**Background**

People who live with early eighteenth-century English furniture want a small table beside an armchair or sofa. Most days it holds a lamp or a book and must take little room. When guests come it has to carry a tray and tea things. A drop-leaf side table does both. A small cabinetmaking works will build 400 a year, in batches of 50.

**Goals**

- It looks at home among furniture of that period. No metal shows from above, or from the long sides with the leaves down.
- The top stands 600 to 670 mm high, level with the arm of a chair.
- Leaves down, it is at most 420 mm wide and 800 mm long. Leaves up, it is at least 700 mm wide.
- One hand raises a leaf, which then stays up without the user placing a support. Raising and releasing each take at most 30 N, without tools.
- A raised leaf is level within 0.5 degree all year.
- The gap between leaf and top never exceeds 1.5 mm, at any angle of the leaf.

**Constraints**

- The middle of the fixed top carries 300 N and sags less than 2 mm.
- One raised leaf carries 50 N at its centre without folding or tipping the table.
- The table weighs at most 12 kg, so that one person can move it.
- It lives in heated rooms at 40 to 65 % relative humidity.
- The works has no press tools, and its router reaches a piece from one side at a time.

## Design

**What the brief asks of the structure**

Two loads govern: 300 N on the middle of the top, and 50 N at the centre of a raised leaf, outside the feet. Humidity is the third load case. Plain-sawn oak moves about 1.5 % across its grain over the year, or 0.75 % either way, and quarter-sawn oak half as much.

**Outline and stance**

1. *Two leaves.* A single leaf could also open the table to 700 mm, but its edge would stand about 370 mm outside the feet. Two leaves open the table to 815 mm with each edge only 258 mm outside them.
2. *An oval, 716 x 815 mm open.* Rectangular leaves of the same reach would weigh about 0.7 kg more each, against a 12 kg limit. The fixed top is 358 mm wide, and the hanging leaves bring the table to 366 mm.
3. *Solid oak, 19 mm thick.* Veneered board would keep its size, but the moulded rims and shaped joints would expose its core. The boards are quarter-sawn: they cost more, but move only 0.38 % either way. Grain runs along the hinges in top and leaves, so they move together and do not strain the hinges.
4. *Cabriole legs.* They belong to the period, and their feet turn outward. The tipping edge lies 150 mm from the centre line, where a straight post in the same frame would give 138 mm.

**Hiding the joint**

5. *A rule joint.* Plain square edges would bare the joint as the leaf drops. Here the top has a quarter-round of radius 12 mm and the leaf a cove of 12.8 mm, both struck from the hinge pin. The 0.8 mm gap is therefore the same at every angle. The pin lies 3.2 mm above the underside, and the hinge barrel sits in a pocket.
6. *Room past level.* The seats in the top are 0.7 mm deeper over the hinges' long plates, so a leaf can rise past level while its support locks.

**Holding a leaf up with one hand**

7. *A folding strut.* A sliding bearer or a swinging wooden bracket needs a second hand to place it, and a gate leg adds weight. Two steel arms, 112 and 91 mm long, open as the leaf rises. A spring draws their knee 4.4 mm past straight, onto a stop. Load on the leaf then presses the knee harder against the stop.
8. *Strut force.* The 50 N acts 120 mm from the pin, and the leaf's own 14 N at 100 mm. Together they make 7.4 N m, and on a 93 mm lever the strut carries 80 N. A 2.5 x 14 mm strip, 203 mm between pivots, buckles at about 900 N (π²EI/L²).
9. *A deep foot.* The top swells from its middle, but the strut's foot stays with the frame. With the foot 120 mm below the pin, the leaf tilts 197 mm x 0.38 % x cos 32° / 93 mm = 0.39 degree. Plain-sawn boards would tilt it 0.77 degree, past the 0.5 allowed. A foot only 60 mm below the pin would cut the lever to 54 mm and double the tilt to 0.8 degree. So the foot hangs on a tab, 37 mm below the side apron. The leaf is laid out 0.3 degree high, to allow for play.
10. *Tabs that let wood move.* Each tab has one round hole and one slot.
11. *Spring.* Locked, it is stretched 41 mm at 0.55 N/mm: 22 N, on a 17 mm lever at the knee. Folded, it holds the leaf in. A finger ring on the long arm breaks the lock.

**Frame**

12. *Aprons, 19 mm thick.* The end aprons are 61 mm deep. The side aprons are 80 mm, to take both screws of the strut's tab. Dowels of 8 x 40 mm join them to 44 mm posts.
13. *Corner blocks.* They brace the posts and hold the top. Two close screws through the end aprons fix its middle line. Four screws in 8 mm holes let it move 2 mm each way. It needs 0.38 % x 104 mm = 0.4 mm.
14. *Knee blocks.* Shaped wings carry the curve of each knee in under the end aprons, with 16 mm between their tips.

**Making 400 a year**

- Top and leaves: edge-glued from quarter-sawn oak, sanded to thickness, then routed from the underside and the face. Screw holes stop 3 mm short of the face.
- Legs: carved on the router from 88 mm square blanks, from two sides, then bored. The square post is the datum.
- Aprons: planed strip, sawn square and bored in jigs.
- Knee blocks: routed and bored, with flat backs and glue faces, in two hands.
- Corner blocks: mitre-sawn and drilled. One shape, turned over, suits all four corners.
- Strut arms and tabs: laser-cut DC01 steel, since there are no press tools. Tabs are bent once, with webs 11 mm high for the brake's die. Arms stay flat, so their studs are separate pieces.
- Rivets and studs: turned from soft C10C steel that can be peened. All the strut's steel is zinc-plated.
- The wood, apart from the corner blocks and dowels, is stained and lacquered, with glue faces bare. Boards are coated alike on both sides.

**Bought parts**

Four table hinges of 38 x 75 mm, two tension springs, 24 beech dowels, four rubber bumpers, wood screws and washers.

**Order of assembly**

1. Glue two legs to each end apron, with the knee blocks between them.
2. Join the ends with the side aprons on a flat bed, and check the diagonals.
3. Glue and screw in the corner blocks.
4. Lay top and leaves face down, with shims in the joints, and screw on the hinges. Stick on the bumpers.
5. Set the base on the top. Drive the two centre screws, then the four floating ones.
6. Rivet up the struts, hook on their springs, and screw them on locked, with the leaves flat.
7. Stand the table up, and check level, locking, release and rocking.

**Check against the brief**

The model that follows still lacks four changes named below: shorter leaves, feet that reach farther out, a pull cord, and a level setting on the strut. The first three hold up its release for safety, the leaves for the weight too, and the last for level.

| Target | Verdict |
|---|---|
| Period look | Met: cabriole legs, moulded oak, rule joints |
| No metal in sight | Met from above and from the long sides: the folded strut ends 11 mm above the leaf's lower edge. From the ends it can be seen between the legs, below the apron |
| Height 600 to 670 mm | Met: 635 |
| Closed, at most 420 x 800 mm | Met: 366 x 716 |
| Open, at least 700 mm | Met: 815 |
| Raise with 30 N | Met: the leaf's weight takes 1.4 N m / 0.24 m = 6 N at the rim, and the spring adds little |
| Stays up unaided | Met once locked. A leaf let go more than about 3 degrees below level hangs short or falls |
| Release with 30 N | To be tested on the pull cord asked for below: about 19 N at the present ring before friction |
| Level within 0.5 degree all year | Not shown yet. With top and leaves of quarter-sawn oak, the wood's movement alone tilts a leaf 197 mm x 0.38 % x cos 32° / 93 mm = 0.39 degree at the ends of the year, 1.6 mm at the rim. That leaves 0.11 degree, or 0.18 mm along the strut, for a wrong guess at the play and all errors in arms, tabs and screw holes, and counts on building midway between the seasons. The strut needs the setting asked for below, and level must then be measured at 40 and 65 % humidity |
| Gap at most 1.5 mm | Met: 0.8 as built, an estimated 0.6 to 1.0 through the year |
| 300 N, sag under 2 mm | Met: 0.3 mm, taking the top as a beam 462 mm long between the end aprons |
| 50 N on a leaf | Tipping met: 118 N x 139 mm / 137 mm = 120 N at the leaf's centre. Locking under load to be tested |
| At most 12 kg | Missed narrowly: an estimated 12.1 kg, to be weighed. The shorter leaves asked for below must cure it: 10 mm off each saves 0.18 kg in all, less what the feet add |
| 400 a year, no press tools | Press tools: met, none needed, as the steel is laser-cut, bent on a brake or turned, and the router works each piece one side at a time. 400 a year, in 8 batches of 50: the hours per table have yet to be worked out |

There are three more weak spots, and all stay open. About 64 N on a leaf's very edge tips the table. The leaves must be shorter and the feet reach farther out, worked out against the edge load in EN 12521; the strut must then fold shorter to stay hidden. Whether 420 mm closed and 700 mm open leave room enough for that load must be checked first. The ring swings with its arm, so the finger must leave it before the leaf comes down. A pull cord with a knob must replace it, and its length and lead have yet to be worked out: hung from the ring's place, it needs about 120 mm to keep the hand below the long arm's swing, but beyond about 90 mm it shows under the hanging leaf. And the strut has no adjustment for the seasons: there is no setting that can slip, but none that can correct the tilt either. One that locks must be added at a tab, with its range worked out from the play, the making errors and the wood's movement.

design.py (build123d, millimetres) builds the pieces and their assembly, and ends with product, the parts list, where each made piece names the folder of its shop programs. Its other words: bodies: what moves as one, the first standing still; joins: how the copies of a body hold; joints: a tree, each at 0 in the pose drawn; stops: copies that meet at the end of a range; loops: pins that close a linkage; springs: their two ends; order: each copy with the way it comes from, and how far; show: about six seconds of the product at work; set: formed after fitting; carries: the load of its use; yearly: how many are made in a year; spec: the ratings, loads, sizes and flows of such a product.

FILE: design.py
"""Oak drop-leaf side table: cabriole legs, rule joints, and a sprung over-centre bracket under each leaf."""
from functools import cache
from math import acos, asin, atan2, cos, degrees, dist, pi, radians, sin, sqrt

from build123d import *


# Top and leaves form one oval when open. Each is edge-glued from quarter-sawn oak boards, grain along the hinges, and drawn as one solid
HEIGHT, LENGTH, OPEN_WIDTH, BOARD = 635, 716, 815, 19
UNDER = HEIGHT - BOARD
STAIN = "#a8672a stained oak"
OVAL_R, OVAL_Y = LENGTH / 2, (OPEN_WIDTH - LENGTH) / 2
RIM_WIDTH, RIM_NOSE_Z, RIM_NOSE_R, RIM_CROWN_R, RIM_COVE_R, RIM_EASE = 23, 7.5, 4, 40, 3, 1.5
PIN_Y, RULE_R = 167, 12
PIN_RISE, RULE_GAP = 3.2, 0.8  # the leaf's cove and the top's quarter-round, which runs on to the underside, are both struck from the hinge pin

# Stock 38 x 75 table hinges, let in flush with the barrel up
HINGE_X, HINGE_WIDTH, HINGE_PLATE, HINGE_CORNER, HINGE_PIN, HINGE_KNUCKLE = 170, 38, 1.5, 4, 3.4, 14
HINGE_SHORT, HINGE_LONG, HINGE_PLAY, BARREL_SLOT = 29, 46, 0.2, 7.2
SHORT_HOLES, LONG_HOLES = [(-12, -11), (12, -11), (0, -22)], [(-12, 26), (12, 26), (0, 39)]
HINGE_SCREW, HINGE_PILOT = (3.5, 15), 2.5
HINGE_RELIEF = 0.7  # the top's seat is deeper over the long plate, so that the leaf can rise 2.9 degrees past level to lock in dry air

# Frame
FRAME_X, FRAME_Y, POST = 250, 138, 44
APRON, END_DEPTH = 19, 61
SIDE_DEPTH = 80  # deeper, to back the leaf's support
SIDE_LENGTH, END_LENGTH = 2 * (FRAME_X - POST), 2 * (FRAME_Y - POST)
DOWEL, DOWEL_LENGTH, DOWEL_DEPTH, DOWEL_PLAY = 8, 40, 21, 0.1
DOWEL_SPOTS = [(10.5, 14), (8.5, 44), (10.5, 70)]  # from the outer face and the top: three to a side apron; at the ends the lowest holds the knee block
CORNER_DEPTH, CORNER_PITCH, POST_FLAT = 60, 34, 12  # corner blocks, flush with the aprons' top edge, and the post's flat for them
CORNER_SCREW, COUNTERSINK, SCREW_HOLE, PILOT, PILOT_DEPTH = (4, 35), 8, 4.5, 2.8, 15
# Two close screws through the end aprons fix the top's middle line. Four through the corner blocks let it swell 2 mm each way
TOP_SCREW, TOP_SCREW_HEAD, FLOAT_HOLE, WASHER = (4, 75), (10, 3), 8, (4.3, 16, 1.5)
DRILL_POINT = 0.3  # of the diameter, at 118 degrees

# Leg sections about the post's axis: height, heel and toe along the diagonal, width across it, fullness (2 is an ellipse), lean
PAD = [(0, 15, 42.5, 26, 2, 0), (6, 12.5, 44.5, 30, 2, 1), (14, 10, 46, 33, 2, 4), (26, 3, 49, 40, 2, 8), (39, -7, 53, 47, 2, 12)]
SHANK = [PAD[-1], (47, -11, 38, 44, 2, 10), (57, -15, 22.5, 38, 2, 7), (72, -18.5, 10, 31, 2.1, 3), (92, -21.5, 3, 25.5, 2.2, 0),
         (125, -23.5, 0, 23.5, 2.4, 0), (180, -23.5, 3, 26.5, 2.7, 0), (245, -21.5, 12, 34, 3, 0), (320, -17, 27.5, 44, 3.4, 0),
         (390, -12, 43, 55, 3.8, 0), (440, -10, 52, 64, 4.2, 0), (475, -15, 55.5, 75, 4.8, 0), (500, -31, 55.5, 89, 5.5, 0),
         (520, -42, 53, 95, 6, 0), (537, -44, 45, 89, 6, 0), (550, -44, 33, 77, 6, 0), (560, -44, 22, 66, 6, 0)]
POST_FOOT, KNEE_BLEND = 525, 8

WING_LENGTH, WING_DEPTH, WING_HEEL, WING_WAIST, WING_HOLLOW_R = 86, 52, 34, (54, -31), 28
WING_FACE = [(0, 0), (17.5, -26), (20, -WING_DEPTH)]

# The leaf's support is made for this table: laser-cut tabs and arms, with turned rivets and studs. Only its spring is bought.
# Its spring takes over 3 degrees below level and draws the knee OVER_CENTRE degrees past straight; folded, it holds the leaf in
SHEET, BEND_R, CORNER_R, ARM, LONG_ARM, SHORT_ARM, OVER_CENTRE = 2.5, 1.25, 3, 14, 112, 91, 5
RIVET, PIVOT, RIVET_HEAD, PIVOT_PLAY, END_PLAY = 4, 5, (8, 1.5), 0.1, 0.3
RING_AT, RING_OUTER, RING_INNER = (52, -18), 28, 20
STUD, STUD_HEAD, STUD_TAIL, STUD_SINK, STOP_HEIGHT, LOBE_R = 4, (5.6, 1), 3, 4.5, 4, 5
EAR_AT, HOOK_AT, STOP_AT = (7, 11), (-6, -16), (-16, -(ARM + STUD) / 2)
SPRING_D, SPRING_WIRE, SPRING_COILS, SPRING_FREE, SPRING_OFF = 8, 1, 54, 68, 9
# Each tab is fixed by a round hole at its end near the hinge, and has a slot by its rivet, where the oak moves under the steel
TAB_WIDTH, TAB_LUG, TAB_END, TAB_SCREW_LINE, TAB_HOLE, TAB_SLOT = 20, 11, 8, 13, 4.2, 4
TAB_SCREW, TAB_SCREW_HEAD = (4, 16), (8, 3)
APRON_TAB_HOLES, LEAF_TAB_HOLES = (-99, -52), (-125, 14)
TAB_NOTCH = (28, 4)  # the webs are TAB_LUG high, to lie on the brake's die; the leaf tab's is notched where it folds over the apron tab's lug
TAB_DROP, LEAF_SET = 120, 0.3  # the support's foot under the hinge pin; the leaf locks this many degrees high, and settles level in its play
BUMPER, BUMPER_REACH = (12.7, 3.5), 134  # the hanging leaf rests on the legs' knees by two rubber bumpers

# The linkage, (outward, up) from the hinge pin. The strut's deep foot, the tabs' slots and the quarter-sawn boards keep the leaf within 0.4 degree of level through the year.
LOCKED_SPAN = sqrt(LONG_ARM**2 + SHORT_ARM**2 + 2 * LONG_ARM * SHORT_ARM * cos(radians(OVER_CENTRE)))
APRON_RIVET = (FRAME_Y + TAB_LUG - PIN_Y, -TAB_DROP)
FOOT = Vector(APRON_RIVET).rotate(Axis.Z, -LEAF_SET)  # as the locked leaf sees it
SLOPE = asin((-FOOT.Y - PIN_RISE - TAB_LUG) / LOCKED_SPAN)
TAB_REACH = FOOT.X + LOCKED_SPAN * cos(SLOPE)
LEAF_RIVET = (-PIN_RISE - TAB_LUG, -TAB_REACH)
FOLDED_SPAN = dist(APRON_RIVET, LEAF_RIVET)
FOLD = degrees(acos((LONG_ARM**2 + SHORT_ARM**2 - FOLDED_SPAN**2) / (2 * LONG_ARM * SHORT_ARM)))
HANG = degrees(atan2(LEAF_RIVET[1] - APRON_RIVET[1], LEAF_RIVET[0] - APRON_RIVET[0]) - asin(SHORT_ARM * sin(radians(FOLD)) / FOLDED_SPAN))
KNEE_SWING = 180 - FOLD + OVER_CENTRE
STRUT_SWING = degrees(SLOPE + asin(SHORT_ARM * sin(radians(OVER_CENTRE)) / LOCKED_SPAN)) + LEAF_SET - HANG
LEAF_SWING = 90 + LEAF_SET + 0.15  # the leaf rises a little further while the knee goes through straight
LAYER = SHEET + END_PLAY

# Places. The +y side and the +x end are laid out; a half turn gives the others.
HALVES = [Rot(Z=0), Rot(Z=180)]
PIN = Pos(0, PIN_Y, UNDER + PIN_RISE)
HANGING = PIN * Rot(X=-90)
SIDE, END = Pos(0, FRAME_Y, UNDER), Pos(FRAME_X, 0, UNDER) * Rot(Z=-90)
LEGS = [Pos(sx * (FRAME_X - POST / 2), sy * (FRAME_Y - POST / 2)) * Rot(Z=90 * k) for k, (sx, sy) in enumerate([(1, 1), (-1, 1), (-1, -1), (1, -1)])]
CORNER = Pos(-POST / 2, -POST / 2, UNDER - CORNER_DEPTH / 2) * Rot(Z=-45) * Pos(0, POST_FLAT / 2)
CORNER_BACK = 2 * sqrt(2) * (POST - APRON) - POST_FLAT
CORNER_THROUGH = APRON + CORNER_BACK / 2 - CORNER_PITCH
CORNER_SCREWS = [Pos(x, -APRON) * Rot(X=90) for x in (-CORNER_PITCH, 0, CORNER_PITCH)]
CORNER_HOLE = Pos(CORNER_PITCH / 2, -APRON / 2, CORNER_DEPTH / 2)
BLOCKS = [place * CORNER * Rot(Y=180 * (1 - k % 2)) for k, place in enumerate(LEGS)]  # each has its hole toward the side apron
HINGES = [Pos(x, 0) for x in (-HINGE_X, HINGE_X)]
BUMPERS = [Pos(side * (FRAME_X - POST / 2), BUMPER_REACH, -PIN_RISE) for side in (-1, 1)]
SIDE_VIEW = PIN * Plane.YZ.location
LONG_AT = SIDE_VIEW * Pos(*APRON_RIVET, END_PLAY) * Rot(Z=HANG)
SHORT_AT = LONG_AT * Pos(LONG_ARM, 0, -LAYER) * Rot(Z=KNEE_SWING)
APRON_TAB = Plane((0, 0, PIN_RISE - TAB_DROP), x_dir=(0, 0, -1), z_dir=(0, 1, 0)).location
LEAF_TAB = Plane((-LAYER - SHEET, TAB_REACH, -PIN_RISE), x_dir=(0, 1, 0), z_dir=(0, 0, -1)).location
RIVETS = [LONG_AT * Pos(0, 0, -END_PLAY), SHORT_AT * Pos(0, 0, SHEET), SIDE_VIEW * Pos(*LEAF_RIVET, -LAYER)]
SPRING_FROM = (LONG_AT * Pos(*EAR_AT, SPRING_OFF)).position
SPRING_TO = (SHORT_AT * Pos(*HOOK_AT, SPRING_OFF + LAYER)).position
HOOK_PAST = STUD / 2 + SPRING_WIRE
SPRING_LENGTH = (SPRING_TO - SPRING_FROM).length + 2 * HOOK_PAST


# Each screw's and dowel's place has its z pointing out of the hole.
def end_dowels(length, spots):
    return [Pos(way * length / 2, -inset, -drop) * Rot(Y=90 * way) for way in (-1, 1) for inset, drop in spots]


def hinge_screws(holes):
    return [hinge * Pos(x, y, -PIN_RISE) * Rot(X=180) for hinge in HINGES for x, y in holes]


def tab_screws(tab, holes):
    return [tab * Pos(x, TAB_SCREW_LINE) for x in holes]


def corner_pilots(apron):
    """Where the corner blocks' screws enter the side or end apron."""
    pairs = [(0, 0), (1, 2)] if apron is SIDE else [(0, 2), (3, 0)]
    return [apron.inverse() * LEGS[leg] * CORNER * CORNER_SCREWS[screw] * Pos(0, 0, -CORNER_THROUGH) for leg, screw in pairs]


APRON_TAB_SCREWS, LEAF_TAB_SCREWS = tab_screws(APRON_TAB, APRON_TAB_HOLES), tab_screws(LEAF_TAB, LEAF_TAB_HOLES)
TAB_RIVET, SHORT_TIP = Pos(0, 0, TAB_LUG) * Rot(X=90), (SHORT_ARM * cos(radians(OVER_CENTRE)), -SHORT_ARM * sin(radians(OVER_CENTRE)))
EAR_HOLE, HOOK_HOLE, STOP_HOLE = (Pos(*at) * Rot(X=180) for at in (EAR_AT, HOOK_AT, STOP_AT))
CENTRE_HOLE = Pos(0, -APRON / 2, -END_DEPTH) * Rot(X=180)
CENTRE_SCREWS = [half * END * CENTRE_HOLE for half in HALVES]
TOP_SPOTS = [tuple(at.position)[:2] for at in (*CENTRE_SCREWS, *(place * CORNER_HOLE for place in BLOCKS))]
WASHERS = [Pos(x, y, UNDER - CORNER_DEPTH) * Rot(X=180) for x, y in TOP_SPOTS[2:]]
SIDE_DOWELS, END_DOWELS = end_dowels(SIDE_LENGTH, DOWEL_SPOTS), end_dowels(END_LENGTH, DOWEL_SPOTS[:2])
WING_DOWEL = Pos(0, -DOWEL_SPOTS[2][0], END_DEPTH - DOWEL_SPOTS[2][1])
POST_DOWELS = [Pos(0, 0, UNDER - drop) * at for inset, drop in DOWEL_SPOTS
               for at in (Pos(-POST / 2, POST / 2 - inset) * Rot(Y=-90), Pos(POST / 2 - inset, -POST / 2) * Rot(X=90))]
POST_PILOT = CORNER * Rot(X=90)
POST_PILOT_DEPTH, APRON_PILOT_DEPTH = CORNER_SCREW[1] - APRON + 1, CORNER_SCREW[1] - CORNER_THROUGH


def turned(*profile):
    with BuildPart() as part:
        with BuildSketch(Plane.XZ):
            Polygon(*profile, align=None)
        revolve(axis=Axis.Z)
    return part.part


def bore(places, d, depth):
    """Blind holes with the drill's point, each from just outside its mouth."""
    drill = turned((0, -depth - DRILL_POINT * d), (d / 2, -depth), (d / 2, d / 2), (0, d / 2))
    add([at * drill for at in places], mode=Mode.SUBTRACT)


def rim_section():
    """Half the board, from the oval's centre out to the thumbnail moulding."""
    cove = (OVAL_R - RIM_WIDTH + RIM_COVE_R, BOARD - RIM_COVE_R)
    with BuildSketch() as section:
        with BuildLine():
            Polyline((OVAL_R - RIM_WIDTH, BOARD), (0, BOARD), (0, 0), (OVAL_R, 0), (OVAL_R, RIM_NOSE_Z))
            RadiusArc((OVAL_R, RIM_NOSE_Z), cove, -RIM_CROWN_R)
            RadiusArc(cove, (OVAL_R - RIM_WIDTH, BOARD), RIM_COVE_R)
        make_face()
        fillet(section.vertices().group_by(Axis.X)[-1].sort_by(Axis.Y)[-1], RIM_NOSE_R)
        fillet(section.vertices().group_by(Axis.Y)[0].sort_by(Axis.X)[-1], RIM_EASE)
    return section.sketch


@cache
def oval():
    with BuildPart() as board:
        with BuildSketch(Plane.XZ):
            add(rim_section())
        extrude(amount=OVAL_Y, both=True)
        mirror(about=Plane.YZ)
        with BuildSketch(Plane.XZ.offset(-OVAL_Y)):
            add(rim_section())
        revolve(axis=Axis((0, OVAL_Y, 0), (0, 0, 1)), revolution_arc=180)
    return board.part


def make_top():
    with BuildPart() as top:
        with BuildSketch(Plane.YZ):
            with Locations((-PIN_Y, PIN_RISE), (PIN_Y, PIN_RISE)):
                Circle(RULE_R)
            Rectangle(2 * PIN_Y, BOARD, align=(Align.CENTER, Align.MIN))
            split(bisect_by=Plane.XZ, keep=Keep.BOTTOM)
        extrude(amount=LENGTH, both=True)
        add(oval(), mode=Mode.INTERSECT)
        split(bisect_by=Plane.XZ, keep=Keep.BOTTOM)
        with BuildSketch():
            with Locations((0, PIN_Y)), Locations(*HINGES):
                RectangleRounded(HINGE_WIDTH + 2 * HINGE_PLAY, 2 * (HINGE_SHORT + HINGE_PLAY), HINGE_CORNER)
        extrude(amount=HINGE_PLATE, mode=Mode.SUBTRACT)
        with BuildSketch():
            with Locations((0, PIN_Y)), Locations(*HINGES):
                Rectangle(HINGE_WIDTH + 2 * HINGE_PLAY, 2 * RULE_R, align=(Align.CENTER, Align.MIN))
        extrude(amount=HINGE_PLATE + HINGE_RELIEF, mode=Mode.SUBTRACT)
        with BuildSketch():
            with Locations((0, PIN_Y)), Locations(*HINGES):
                SlotCenterToCenter(HINGE_WIDTH, BARREL_SLOT)
        extrude(amount=PIN_RISE + BARREL_SLOT / 2, mode=Mode.SUBTRACT)
        bore([Pos(0, PIN_Y, PIN_RISE) * at for at in hinge_screws(SHORT_HOLES)], HINGE_PILOT, PILOT_DEPTH)
        mirror(about=Plane.XZ)
        bore([Pos(x, y) * Rot(X=180) for x, y in TOP_SPOTS], PILOT, PILOT_DEPTH)
    return top.part


def make_leaf():
    """Lying level, its origin on the hinge pin."""
    with BuildPart() as leaf:
        add(Pos(0, -PIN_Y, -PIN_RISE) * oval())
        split(bisect_by=Plane.XZ.offset(-RULE_GAP), keep=Keep.BOTTOM)
        with BuildSketch(Plane.YZ):
            Circle(RULE_R + RULE_GAP)
            Rectangle(RULE_R + RULE_GAP, BOARD, align=(Align.MIN, Align.MAX))
        extrude(amount=LENGTH, both=True, mode=Mode.SUBTRACT)
        with BuildSketch(Plane.XY.offset(-PIN_RISE)):
            with Locations(*HINGES):
                RectangleRounded(HINGE_WIDTH + 2 * HINGE_PLAY, 2 * (HINGE_LONG + HINGE_PLAY), HINGE_CORNER)
        extrude(amount=HINGE_PLATE, mode=Mode.SUBTRACT)
        bore(hinge_screws(LONG_HOLES), HINGE_PILOT, PILOT_DEPTH)
        bore(LEAF_TAB_SCREWS, PILOT, PILOT_DEPTH)
    return leaf.part


def leg_section(z, heel, toe, width, fullness, lean):
    """A rounded square that stands on the diagonal."""
    points = []
    for k in range(48):
        a = pi + k * pi / 24
        r = ((abs(cos(a) + sin(a)) ** fullness + abs(cos(a) - sin(a)) ** fullness) / 2) ** (-1 / fullness)
        along = r * cos(a) * (toe - heel) / 2
        points.append(((heel + toe) / 2 + along, r * sin(a) * width / 2, z - along * sin(radians(lean))))
    return Rot(Z=45) * Face(Wire([Edge.make_spline([Vector(p) for p in points], periodic=True, parameters=list(range(49)))]))


@cache
def leg_shape():
    with BuildPart() as leg:
        loft([leg_section(*row) for row in PAD])
        loft([leg_section(*row) for row in SHANK])
        with BuildSketch(Plane.XY.offset(POST_FOOT)):
            Rectangle(POST, POST)
        extrude(amount=UNDER - POST_FOOT)
        with BuildSketch() as blank:
            with Locations((-POST / 2, -POST / 2)):
                Rectangle(2 * POST, 2 * POST, align=Align.MIN)
            chamfer(blank.vertices().sort_by_distance((-POST, -POST))[0], POST_FLAT / sqrt(2))
        extrude(amount=UNDER, mode=Mode.INTERSECT)
        fillet(leg.edges().filter_by(GeomType.BSPLINE).sort_by(Axis.Z)[-2:], KNEE_BLEND)
    return leg.part


def make_leg():
    """Standing under its post's axis, knee and toe toward +x +y."""
    with BuildPart() as leg:
        add(leg_shape())
        bore(POST_DOWELS, DOWEL, DOWEL_DEPTH)
        bore([POST_PILOT], PILOT, POST_PILOT_DEPTH)
    return leg.part


def apron(length, depth, place, dowels):
    """Along x, its origin in the middle of the top outer edge."""
    with BuildPart() as rail:
        Box(length, APRON, depth, align=(Align.CENTER, Align.MAX, Align.MAX))
        bore(dowels, DOWEL, DOWEL_DEPTH)
        bore(corner_pilots(place), PILOT, APRON_PILOT_DEPTH)
    return rail.part


def make_side_apron():
    with BuildPart() as rail:
        add(apron(SIDE_LENGTH, SIDE_DEPTH, SIDE, SIDE_DOWELS))
        bore(APRON_TAB_SCREWS, PILOT, PILOT_DEPTH)
    return rail.part


def make_end_apron():
    with BuildPart() as rail:
        add(apron(END_LENGTH, END_DEPTH, END, END_DOWELS))
        with Locations(CENTRE_HOLE):
            CounterSinkHole(SCREW_HOLE / 2, COUNTERSINK / 2, END_DEPTH, 90)
    return rail.part


def wing_outline():
    with BuildSketch() as outline:
        with BuildLine():
            hollow = RadiusArc((WING_HEEL, -WING_DEPTH), WING_WAIST, WING_HOLLOW_R)
            TangentArc(WING_WAIST, (WING_LENGTH, 0), tangent=hollow % 1)
            Polyline((WING_LENGTH, 0), (0, 0), (0, -WING_DEPTH), (WING_HEEL, -WING_DEPTH))
        make_face()
    return outline.sketch


def make_right_knee_block():
    """Its origin where leg and apron meet; it runs along +x."""
    with BuildPart() as block:
        with BuildSketch(Plane.YZ):
            with BuildLine():
                ThreePointArc(WING_FACE)
                Polyline(WING_FACE[0], (-APRON, 0), (-APRON, -WING_DEPTH), WING_FACE[-1])
            make_face()
        extrude(amount=WING_LENGTH)
        with BuildSketch(Plane.XZ):
            add(wing_outline())
        extrude(amount=2 * APRON, both=True, mode=Mode.INTERSECT)
        bore([WING_DOWEL * Rot(Y=-90)], DOWEL, DOWEL_DEPTH)
    return block.part


def make_left_knee_block():
    return make_right_knee_block().mirror(Plane.YZ)


def make_corner_block():
    """Its origin in the middle of the back, which bears on the post."""
    with BuildPart() as block:
        with BuildSketch():
            Trapezoid(CORNER_BACK + 2 * APRON, APRON, 45, align=(Align.CENTER, Align.MAX))
        extrude(amount=CORNER_DEPTH / 2, both=True)
        with Locations(*CORNER_SCREWS):
            CounterSinkHole(SCREW_HOLE / 2, COUNTERSINK / 2, APRON, 90)
        with Locations(CORNER_HOLE):
            Hole(FLOAT_HOLE / 2, CORNER_DEPTH)
    return block.part


def tab(holes):
    """An angle along x, with its rivet at x = 0 and the web's outer face at y = 0."""
    start, end = min(*holes, 0) - TAB_END, max(*holes, 0) + TAB_END
    with BuildPart() as angle:
        with BuildSketch(Plane.YZ.offset(start)) as section:
            Polygon((0, 0), (TAB_WIDTH, 0), (TAB_WIDTH, SHEET), (SHEET, SHEET), (SHEET, TAB_LUG), (0, TAB_LUG), align=None)
            fillet(section.vertices().sort_by_distance((0, 0))[0], BEND_R + SHEET)
            fillet(section.vertices().sort_by_distance((SHEET, SHEET))[0], BEND_R)
        extrude(amount=end - start)
        fillet(angle.edges().filter_by(Axis.Z).group_by(Axis.Y)[-1], CORNER_R)
        with BuildSketch(Plane.XZ):
            with Locations((0, TAB_LUG)):
                Circle(ARM / 2)
        extrude(amount=-SHEET)
        with Locations(TAB_RIVET):
            Hole(RIVET / 2, SHEET)
        with BuildSketch():
            with Locations((holes[0], TAB_SCREW_LINE)):
                Circle(TAB_HOLE / 2)
            with Locations((holes[1], TAB_SCREW_LINE)):
                SlotCenterToCenter(TAB_SLOT, TAB_HOLE)
        extrude(amount=SHEET, mode=Mode.SUBTRACT)
    return angle.part


def make_apron_tab():
    return tab(APRON_TAB_HOLES)


def make_leaf_tab():
    with BuildPart() as angle:
        add(tab(LEAF_TAB_HOLES))
        with BuildSketch(Plane.XZ):
            with Locations((TAB_DROP - TAB_REACH, TAB_LUG)):
                SlotOverall(TAB_NOTCH[0], 2 * TAB_NOTCH[1])
        extrude(amount=-SHEET, mode=Mode.SUBTRACT)
    return angle.part


def stud(height, head=None):
    """As set. Its shoulder seats on the arm at z = 0, and its tail is peened flush into the countersink, to pass over the tab."""
    r, tail, sink = STUD / 2, STUD_TAIL / 2, STUD_SINK / 2
    top = [(head[0] / 2, height), (head[0] / 2, height + head[1]), (0, height + head[1])] if head else [(0, height)]
    return turned((0, -SHEET), (sink, -SHEET), (tail, sink - tail - SHEET), (tail, 0), (r, 0), (r, height), *top)

def make_ear_stud():
    """On the long arm. The spring's loop slips over its head."""
    return stud(SPRING_OFF + SPRING_WIRE - SHEET, STUD_HEAD)


def make_hook_stud():
    """On the short arm, for the spring's other loop."""
    return stud(SPRING_OFF + SPRING_WIRE + END_PLAY, STUD_HEAD)


def make_stop_stud():
    return stud(STOP_HEIGHT)

def make_long_arm():
    """From the apron's rivet along x to the knee, with the release ring and the spring's ear."""
    with BuildPart() as arm:
        with BuildSketch():
            SlotCenterPoint((LONG_ARM / 2, 0), (0, 0), ARM)
            with Locations((EAR_AT[0], EAR_AT[1] / 2)):
                SlotCenterToCenter(EAR_AT[1], 2 * LOBE_R, rotation=90)
            with Locations(RING_AT):
                Circle(RING_OUTER / 2)
                Circle(RING_INNER / 2, mode=Mode.SUBTRACT)
            with Locations((0, 0), (LONG_ARM, 0)):
                Circle(PIVOT / 2, mode=Mode.SUBTRACT)
        extrude(amount=SHEET)
        with Locations(EAR_HOLE):
            CounterSinkHole(STUD_TAIL / 2, STUD_SINK / 2, SHEET, 90)
    return arm.part


def make_short_arm():
    """From the knee to the leaf's rivet. The stop on its tail comes up under the long arm when the knee is past centre."""
    with BuildPart() as arm:
        with BuildSketch():
            Polygon((0, 0), STOP_AT, HOOK_AT, align=None)
            offset(amount=LOBE_R)
            SlotCenterPoint((SHORT_TIP[0] / 2, SHORT_TIP[1] / 2), SHORT_TIP, ARM)
            Circle(RIVET / 2, mode=Mode.SUBTRACT)
            with Locations(SHORT_TIP):
                Circle(PIVOT / 2, mode=Mode.SUBTRACT)
        extrude(amount=SHEET)
        with Locations(HOOK_HOLE, STOP_HOLE):
            CounterSinkHole(STUD_TAIL / 2, STUD_SINK / 2, SHEET, 90)
    return arm.part


def make_spring():
    """A tension spring with a loop at each end."""
    # The coils are drawn as a tube and the loops as closed rings
    start = SPRING_D - 1.5 * SPRING_WIRE
    with BuildPart() as spring:
        with BuildSketch(Plane.XY.offset(start)):
            Circle(SPRING_D / 2)
            Circle(SPRING_D / 2 - SPRING_WIRE, mode=Mode.SUBTRACT)
        extrude(amount=SPRING_LENGTH - 2 * start)
        with Locations((0, 0, SPRING_D / 2), (0, 0, SPRING_LENGTH - SPRING_D / 2)):
            Torus((SPRING_D - SPRING_WIRE) / 2, SPRING_WIRE / 2, rotation=(90, 0, 0))
    return spring.part


def make_hinge_plate(reach, holes):
    """One plate of a bought table hinge, about its pin. The long plate has the middle knuckle, the short one the outer two and the pin."""
    long, across = reach > 0, Align.MIN if reach > 0 else Align.MAX
    outer = (HINGE_WIDTH - HINGE_KNUCKLE) / 2 - HINGE_PLAY
    width, xs = (HINGE_KNUCKLE, [0]) if long else (outer, [(outer - HINGE_WIDTH) / 2, (HINGE_WIDTH - outer) / 2])
    with BuildPart() as plate:
        with BuildSketch(Plane.XY.offset(-PIN_RISE)) as flat:
            Rectangle(HINGE_WIDTH, abs(reach), align=(Align.CENTER, across))
            fillet(flat.vertices().group_by(Axis.Y)[-1 if long else 0], HINGE_CORNER)
            Rectangle(HINGE_WIDTH, 2 * PIN_RISE + 1, mode=Mode.SUBTRACT)
            with Locations(*((x, 0) for x in xs)):
                Rectangle(width, 2 * PIN_RISE, align=(Align.CENTER, across))
        extrude(amount=HINGE_PLATE)
        with Locations(*(Pos(x, 0) * Rot(Y=90) for x in xs)):
            Cylinder(PIN_RISE, width)
        Cylinder(HINGE_PIN / 2 + 0.05 * long, HINGE_WIDTH, rotation=(0, 90, 0), mode=Mode.SUBTRACT if long else Mode.ADD)
        with Locations(*(Pos(x, y, -PIN_RISE) * Rot(X=180) for x, y in holes)):
            CounterSinkHole(HINGE_SCREW[0] / 2 + 0.25, HINGE_SCREW[0], 2 * HINGE_PLATE, 90)
    return plate.part


def make_screw(d, length, head=None):
    """Countersunk, or with a pan head of that diameter and height."""
    # The thread and the head's cross recess are left plain
    top = [(d / 2, 0), (head[0] / 2, 0), (head[0] / 2, head[1] / 2), (head[0] / 3, head[1]), (0, head[1])] if head else [(d / 2, -d / 2), (d, 0), (0, 0)]
    return turned((0, -length), (0.15, -length), (d / 2, 1.2 * d - length), *top)


def make_dowel():  # the flutes that let the glue out are left plain
    r, end = (DOWEL - DOWEL_PLAY) / 2, DOWEL_LENGTH / 2
    return turned((0, -end), (r - 1, -end), (r, 1 - end), (r, end - 1), (r - 1, end), (0, end))


def make_rivet():
    """A shoulder rivet, as set. The shoulder seats on one plate at z = 0, and the other turns on it with END_PLAY."""
    r, high, shoulder = RIVET_HEAD[0] / 2, RIVET_HEAD[1], (PIVOT - PIVOT_PLAY) / 2
    return turned((0, -SHEET - high), (r - high, -SHEET - high), (r - 0.5, -SHEET), (RIVET / 2, -SHEET), (RIVET / 2, 0), (shoulder, 0),
                  (shoulder, LAYER), (r, LAYER), (r, LAYER + high), (0, LAYER + high))


def make_washer():
    bore_d, outer, thick = WASHER
    return turned((bore_d / 2, 0), (outer / 2, 0), (outer / 2, thick), (bore_d / 2, thick))


def make_bumper():
    r, high = BUMPER[0] / 2, BUMPER[1]
    return turned((0, 0), (r, 0), (r, 1 - high), (r - 1, -high), (0, -high))


def copies(piece, first, count):
    return [f"{piece}-{k}" for k in range(first, first + count)]


def outward(place):
    return [round(v, 4) for v in Plane(place).z_dir]


def put(names, side, travel=25):
    return {"put": [names] if isinstance(names, str) else names, "from": side, "travel": travel}


def glued(piece, *others):
    return [[piece, other, "glue"] for other in others]


def made(folder, material="oak", finish=STAIN):
    return {"folder": folder, "material": material, "finish": finish}


def bought_screw(name, d, length):
    thread = {"male": True, "d": d, "pitch": -0.45 * d, "from": [0, 0, 0], "to": [0, 0, -length]}
    return {"bought": f"{name} {d} x {length}", "material": "mild steel S235", "finish": "zinc steel", "threads": [thread]}


UP, DOWN, LEFT = [0, 0, 1], [0, 0, -1], [-1, 0, 0]
bodies, joins, joints, loops, stops, springs, order = {"frame": ["Top-1"]}, [], [], [], [], [], []

# The frame: two ends are glued up, joined by the side aprons, and braced by the corner blocks.
for n, (s, legs) in enumerate([(1, ["Leg-1", "Leg-4"]), (-1, ["Leg-3", "Leg-2"])]):
    rail, side, pins = f"End apron-{n + 1}", f"Side apron-{n + 1}", copies("Dowel", 12 * n + 1, 12)
    steps = [{"put": [rail]}]
    for k, (sign, wing) in enumerate([(s, f"Right knee block-{n + 1}"), (-s, f"Left knee block-{n + 1}")]):
        end_pins, side_pins, side_leg = pins[3 * k:3 * k + 3], pins[6 + 3 * k:9 + 3 * k], f"Leg-{2 * n + 2 - k}"
        steps += [put(wing, DOWN, 80), put(end_pins, [0, sign, 0]), put(legs[k], [0, sign, 0])]
        joins += glued(rail, *end_pins[:2], legs[k]) + glued(legs[k], *end_pins) + glued(wing, end_pins[2], rail, legs[k])
        joins += glued(side, *side_pins, side_leg) + glued(side_leg, *side_pins)
    order.append({"group": f"end {n + 1}", "steps": steps})
order += [{"put": ["@end 1"]}, put(copies("Dowel", 10, 3) + copies("Dowel", 19, 3), LEFT), put(copies("Side apron", 1, 2), LEFT),
          put(copies("Dowel", 7, 3) + copies("Dowel", 22, 3), LEFT), put("@end 2", LEFT)]
for k, place in enumerate(LEGS):
    order += [put(f"Corner block-{k + 1}", UP, 70), put(copies("Corner screw", 3 * k + 1, 3), outward(place * CORNER * CORNER_SCREWS[0]), 45)]
    joins += glued(f"Corner block-{k + 1}", f"Side apron-{k // 2 + 1}", f"End apron-{1 if k in (0, 3) else 2}")

# Leaves and brackets. The knee opens as the leaf is lifted, and its spring snaps it past centre onto the stop.
# The steps are listed with the leaves hanging. At the bench all lies face down with the leaves flat, and the supports
# go on last, locked, with all their screws in the open
top_steps, last_steps = [{"put": ["Top-1"]}], []
for n, (name, half, s) in enumerate(zip(("back", "front"), HALVES, (1, -1))):
    board, upper, lower = f"{name} leaf", f"{name} short arm", f"{name} long arm"
    arms, coil = [f"Long arm-{n + 1}", f"Short arm-{n + 1}"], f"Spring-{n + 1}"
    tabs, bumpers = [f"Apron tab-{n + 1}", f"Leaf tab-{n + 1}"], copies("Bumper", 2 * n + 1, 2)
    rivets, studs = copies("Rivet", 3 * n + 1, 3), [f"{kind} stud-{n + 1}" for kind in ("Ear", "Hook", "Stop")]
    shorts, longs = copies("Hinge short plate", 2 * n + 1, 2), copies("Hinge long plate", 2 * n + 1, 2)
    screws, pan_heads = copies("Hinge screw", 12 * n + 1, 12), copies("Bracket screw", 4 * n + 1, 4)
    foot, knee, head, pin, ear, hook = (list((half * at).position) for at in (*RIVETS, PIN, Pos(SPRING_FROM), Pos(SPRING_TO)))
    along, against, out, inward = [s, 0, 0], [-s, 0, 0], [0, s, 0], [0, -s, 0]
    bodies |= {board: [f"Leaf-{n + 1}", *longs, *screws[6:], tabs[1], *pan_heads[2:], rivets[2], *bumpers],
               lower: [arms[0], studs[0]], upper: [arms[1], rivets[1], *studs[1:]]}
    joints += [{"name": f"{name} knee", "type": "hinge", "on": lower, "moves": upper, "at": knee, "axis": against, "range": [0, KNEE_SWING]},
               {"name": f"{name} strut", "type": "hinge", "on": "frame", "moves": lower, "at": foot, "axis": along, "range": [0, STRUT_SWING]},
               {"name": f"{name} hinge", "type": "hinge", "on": "frame", "moves": board, "at": pin, "axis": along, "range": [0, LEAF_SWING]}]
    joins += glued(f"Leaf-{n + 1}", *bumpers)
    joins += [[peened, plate, "stake"] for peened, plate in zip(rivets + studs, (tabs[0], arms[1], tabs[1], *arms, arms[1]))]
    loops.append({"between": [upper, board], "at": head, "axis": along})
    stops += [{"joint": f"{name} knee", "at": 0, "between": [bumpers[1], f"Leg-{2 * n + 1}"]}, {"joint": f"{name} knee", "at": KNEE_SWING, "between": [arms[0], studs[2]]}]
    springs.append({"copy": coil, "from": [lower, ear], "to": [upper, hook]})
    riveting = [{"put": [arms[0]]}, put(studs[0], along), put(arms[1], against), put(studs[1:], along), put(rivets[1], along),
                put(tabs[0], against), put(rivets[0], along), put(tabs[1], against), put(rivets[2], along)]
    order += [{"group": f"{name} support", "steps": riveting}, put(f"@{name} support", out, 120), put(coil, along), put(pan_heads[:2], out)]
    top_steps += [*(put(list(pair), DOWN) for pair in zip(shorts, longs)), put(screws[:6], DOWN), put(f"Leaf-{n + 1}", out), put(screws[6:], inward),
                  put(bumpers, inward)]
    last_steps += [{"put": [screw], "path": [[0, -17 * s, 0], [40 * s, 0, 0], [0, 0, -250]]} for screw in pan_heads[2:]]
order += [{"group": "top", "steps": top_steps}, put("@top", UP, 260), put(copies("Centre screw", 1, 2), DOWN, 90),
          put(copies("Washer", 1, 4), DOWN), put(copies("Top screw", 1, 4), DOWN, 90), *last_steps]

PLATE_STEEL, RIVET_STEEL, PLATED = "steel DC01", "cold-heading steel C10C", "zinc steel"
HINGE = {"bought": "table hinge 38 x 75", "material": "steel DC01", "finish": "brass"}  # brass-plated
product = {
    "name": "Oak drop-leaf side table",
    "yearly": 400,
    "pieces": {
        "Top": made("top"),
        "Leaf": made("leaf"),
        "Leg": made("leg"),
        "Side apron": made("side_apron"),
        "End apron": made("end_apron"),
        "Right knee block": made("right_knee_block"),
        "Left knee block": made("left_knee_block"),
        "Corner block": made("corner_block", finish="oak"),
        "Apron tab": made("apron_tab", PLATE_STEEL, PLATED),
        "Leaf tab": made("leaf_tab", PLATE_STEEL, PLATED),
        "Long arm": made("long_arm", PLATE_STEEL, PLATED),
        "Short arm": made("short_arm", PLATE_STEEL, PLATED),
        "Rivet": made("rivet", RIVET_STEEL, PLATED) | {"set": True},
        "Ear stud": made("ear_stud", RIVET_STEEL, PLATED) | {"set": True},
        "Hook stud": made("hook_stud", RIVET_STEEL, PLATED) | {"set": True},
        "Stop stud": made("stop_stud", RIVET_STEEL, PLATED) | {"set": True},
        "Spring": {"bought": f"tension spring with two loops, wire {SPRING_WIRE}, outer {SPRING_D}, free length {SPRING_FREE}, {SPRING_COILS} coils, 0.55 N/mm",
                   "material": "spring steel", "finish": "zinc steel"},
        "Hinge short plate": HINGE,
        "Hinge long plate": HINGE,
        "Dowel": {"bought": "fluted beech dowel 8 x 40", "material": "beech", "finish": "beech"},
        "Hinge screw": {"bought": "WOOD 3.5x15"},
        "Corner screw": {"bought": "WOOD 4x35"},
        "Centre screw": {"bought": "WOOD 4x75"},
        "Top screw": bought_screw("washer-head wood screw", *TOP_SCREW),
        "Bracket screw": bought_screw("pan-head wood screw", *TAB_SCREW),
        "Washer": {"bought": "fender washer 4.3 x 16 x 1.5", "material": "mild steel S235", "finish": "zinc steel"},
        "Bumper": {"bought": "self-adhesive rubber bumper 12.7 x 3.5", "material": "rubber", "finish": "brown rubber"},
    },
    "bodies": bodies, "joins": joins, "joints": joints, "loops": loops, "stops": stops, "springs": springs, "order": order,
    "show": [{"move": {"front knee": KNEE_SWING}, "seconds": 1.5}, {"move": {"back knee": KNEE_SWING}, "seconds": 1.5},
             {"move": {"front knee": KNEE_SWING, "back knee": KNEE_SWING}, "seconds": 1}, {"move": {"front knee": 0, "back knee": 0}, "seconds": 2}],
    "carries": [{"on": ["Top-1"], "newtons": 300}],
    "spec": {"size": [711, 368, 635],
             "work": [{"drive": f"{name} knee", "by": "hand", "out": f"{name} hinge", "travel": 90} for name in ("back", "front")],
             "loads": [{"joint": f"{name} hinge", "newtons": 50} for name in ("back", "front")]},
}

if __name__ == "__main__":
    leaf, leg, side_apron, end_apron = make_leaf(), make_leg(), make_side_apron(), make_end_apron()
    right_block, left_block, corner_block = make_right_knee_block(), make_left_knee_block(), make_corner_block()
    apron_tab, leaf_tab, bumper = make_apron_tab(), make_leaf_tab(), make_bumper()
    long_arm, short_arm, spring = make_long_arm(), make_short_arm(), make_spring()
    short_plate, long_plate = make_hinge_plate(-HINGE_SHORT, SHORT_HOLES), make_hinge_plate(HINGE_LONG, LONG_HOLES)
    ear_stud, hook_stud, stop_stud = make_ear_stud(), make_hook_stud(), make_stop_stud()
    dowel, rivet, washer = make_dowel(), make_rivet(), make_washer()
    hinge_screw, corner_screw, centre_screw = make_screw(*HINGE_SCREW), make_screw(*CORNER_SCREW), make_screw(*TOP_SCREW)
    top_screw, tab_screw = make_screw(*TOP_SCREW, TOP_SCREW_HEAD), make_screw(*TAB_SCREW, TAB_SCREW_HEAD)
    dowels = [END * at for at in end_dowels(END_LENGTH, DOWEL_SPOTS)] + [SIDE * at for at in SIDE_DOWELS]
    hinge_heads = [PIN * at for at in hinge_screws(SHORT_HOLES)] + [HANGING * at for at in hinge_screws(LONG_HOLES)]
    tab_heads = [SIDE * at for at in APRON_TAB_SCREWS] + [HANGING * at for at in LEAF_TAB_SCREWS]
    pull = SPRING_TO - SPRING_FROM
    spring_place = Plane(SPRING_FROM, x_dir=pull.rotate(Axis.X, 90), z_dir=pull).location * Pos(0, 0, -HOOK_PAST)
    assembly = Compound(children=[
        Pos(0, 0, UNDER) * make_top(),  # Top-1
        *[half * HANGING * leaf for half in HALVES],  # Leaf
        *[place * leg for place in LEGS],  # Leg
        *[half * SIDE * side_apron for half in HALVES],  # Side apron
        *[half * END * end_apron for half in HALVES],  # End apron
        *[half * END * Pos(-END_LENGTH / 2, 0, -END_DEPTH) * right_block for half in HALVES],  # Right knee block
        *[half * END * Pos(END_LENGTH / 2, 0, -END_DEPTH) * left_block for half in HALVES],  # Left knee block
        *[place * corner_block for place in BLOCKS],  # Corner block
        *[half * at * dowel for half in HALVES for at in dowels],  # Dowel
        *[place * CORNER * at * corner_screw for place in LEGS for at in CORNER_SCREWS],  # Corner screw
        *[at * centre_screw for at in CENTRE_SCREWS],  # Centre screw
        *[at * washer for at in WASHERS],  # Washer
        *[at * Pos(0, 0, WASHER[2]) * top_screw for at in WASHERS],  # Top screw
        *[half * PIN * at * short_plate for half in HALVES for at in HINGES],  # Hinge short plate
        *[half * HANGING * at * long_plate for half in HALVES for at in HINGES],  # Hinge long plate
        *[half * at * hinge_screw for half in HALVES for at in hinge_heads],  # Hinge screw
        *[half * HANGING * at * bumper for half in HALVES for at in BUMPERS],  # Bumper
        *[half * SIDE * APRON_TAB * apron_tab for half in HALVES],  # Apron tab
        *[half * HANGING * LEAF_TAB * leaf_tab for half in HALVES],  # Leaf tab
        *[half * at * Pos(0, 0, SHEET) * tab_screw for half in HALVES for at in tab_heads],  # Bracket screw
        *[half * LONG_AT * long_arm for half in HALVES],  # Long arm
        *[half * SHORT_AT * short_arm for half in HALVES],  # Short arm
        *[half * at * rivet for half in HALVES for at in RIVETS],  # Rivet
        *[half * LONG_AT * Pos(*EAR_AT, SHEET) * ear_stud for half in HALVES],  # Ear stud
        *[half * SHORT_AT * Pos(*HOOK_AT, SHEET) * hook_stud for half in HALVES],  # Hook stud
        *[half * SHORT_AT * Pos(*STOP_AT, SHEET) * stop_stud for half in HALVES],  # Stop stud
        *[half * spring_place * spring for half in HALVES],  # Spring
    ])
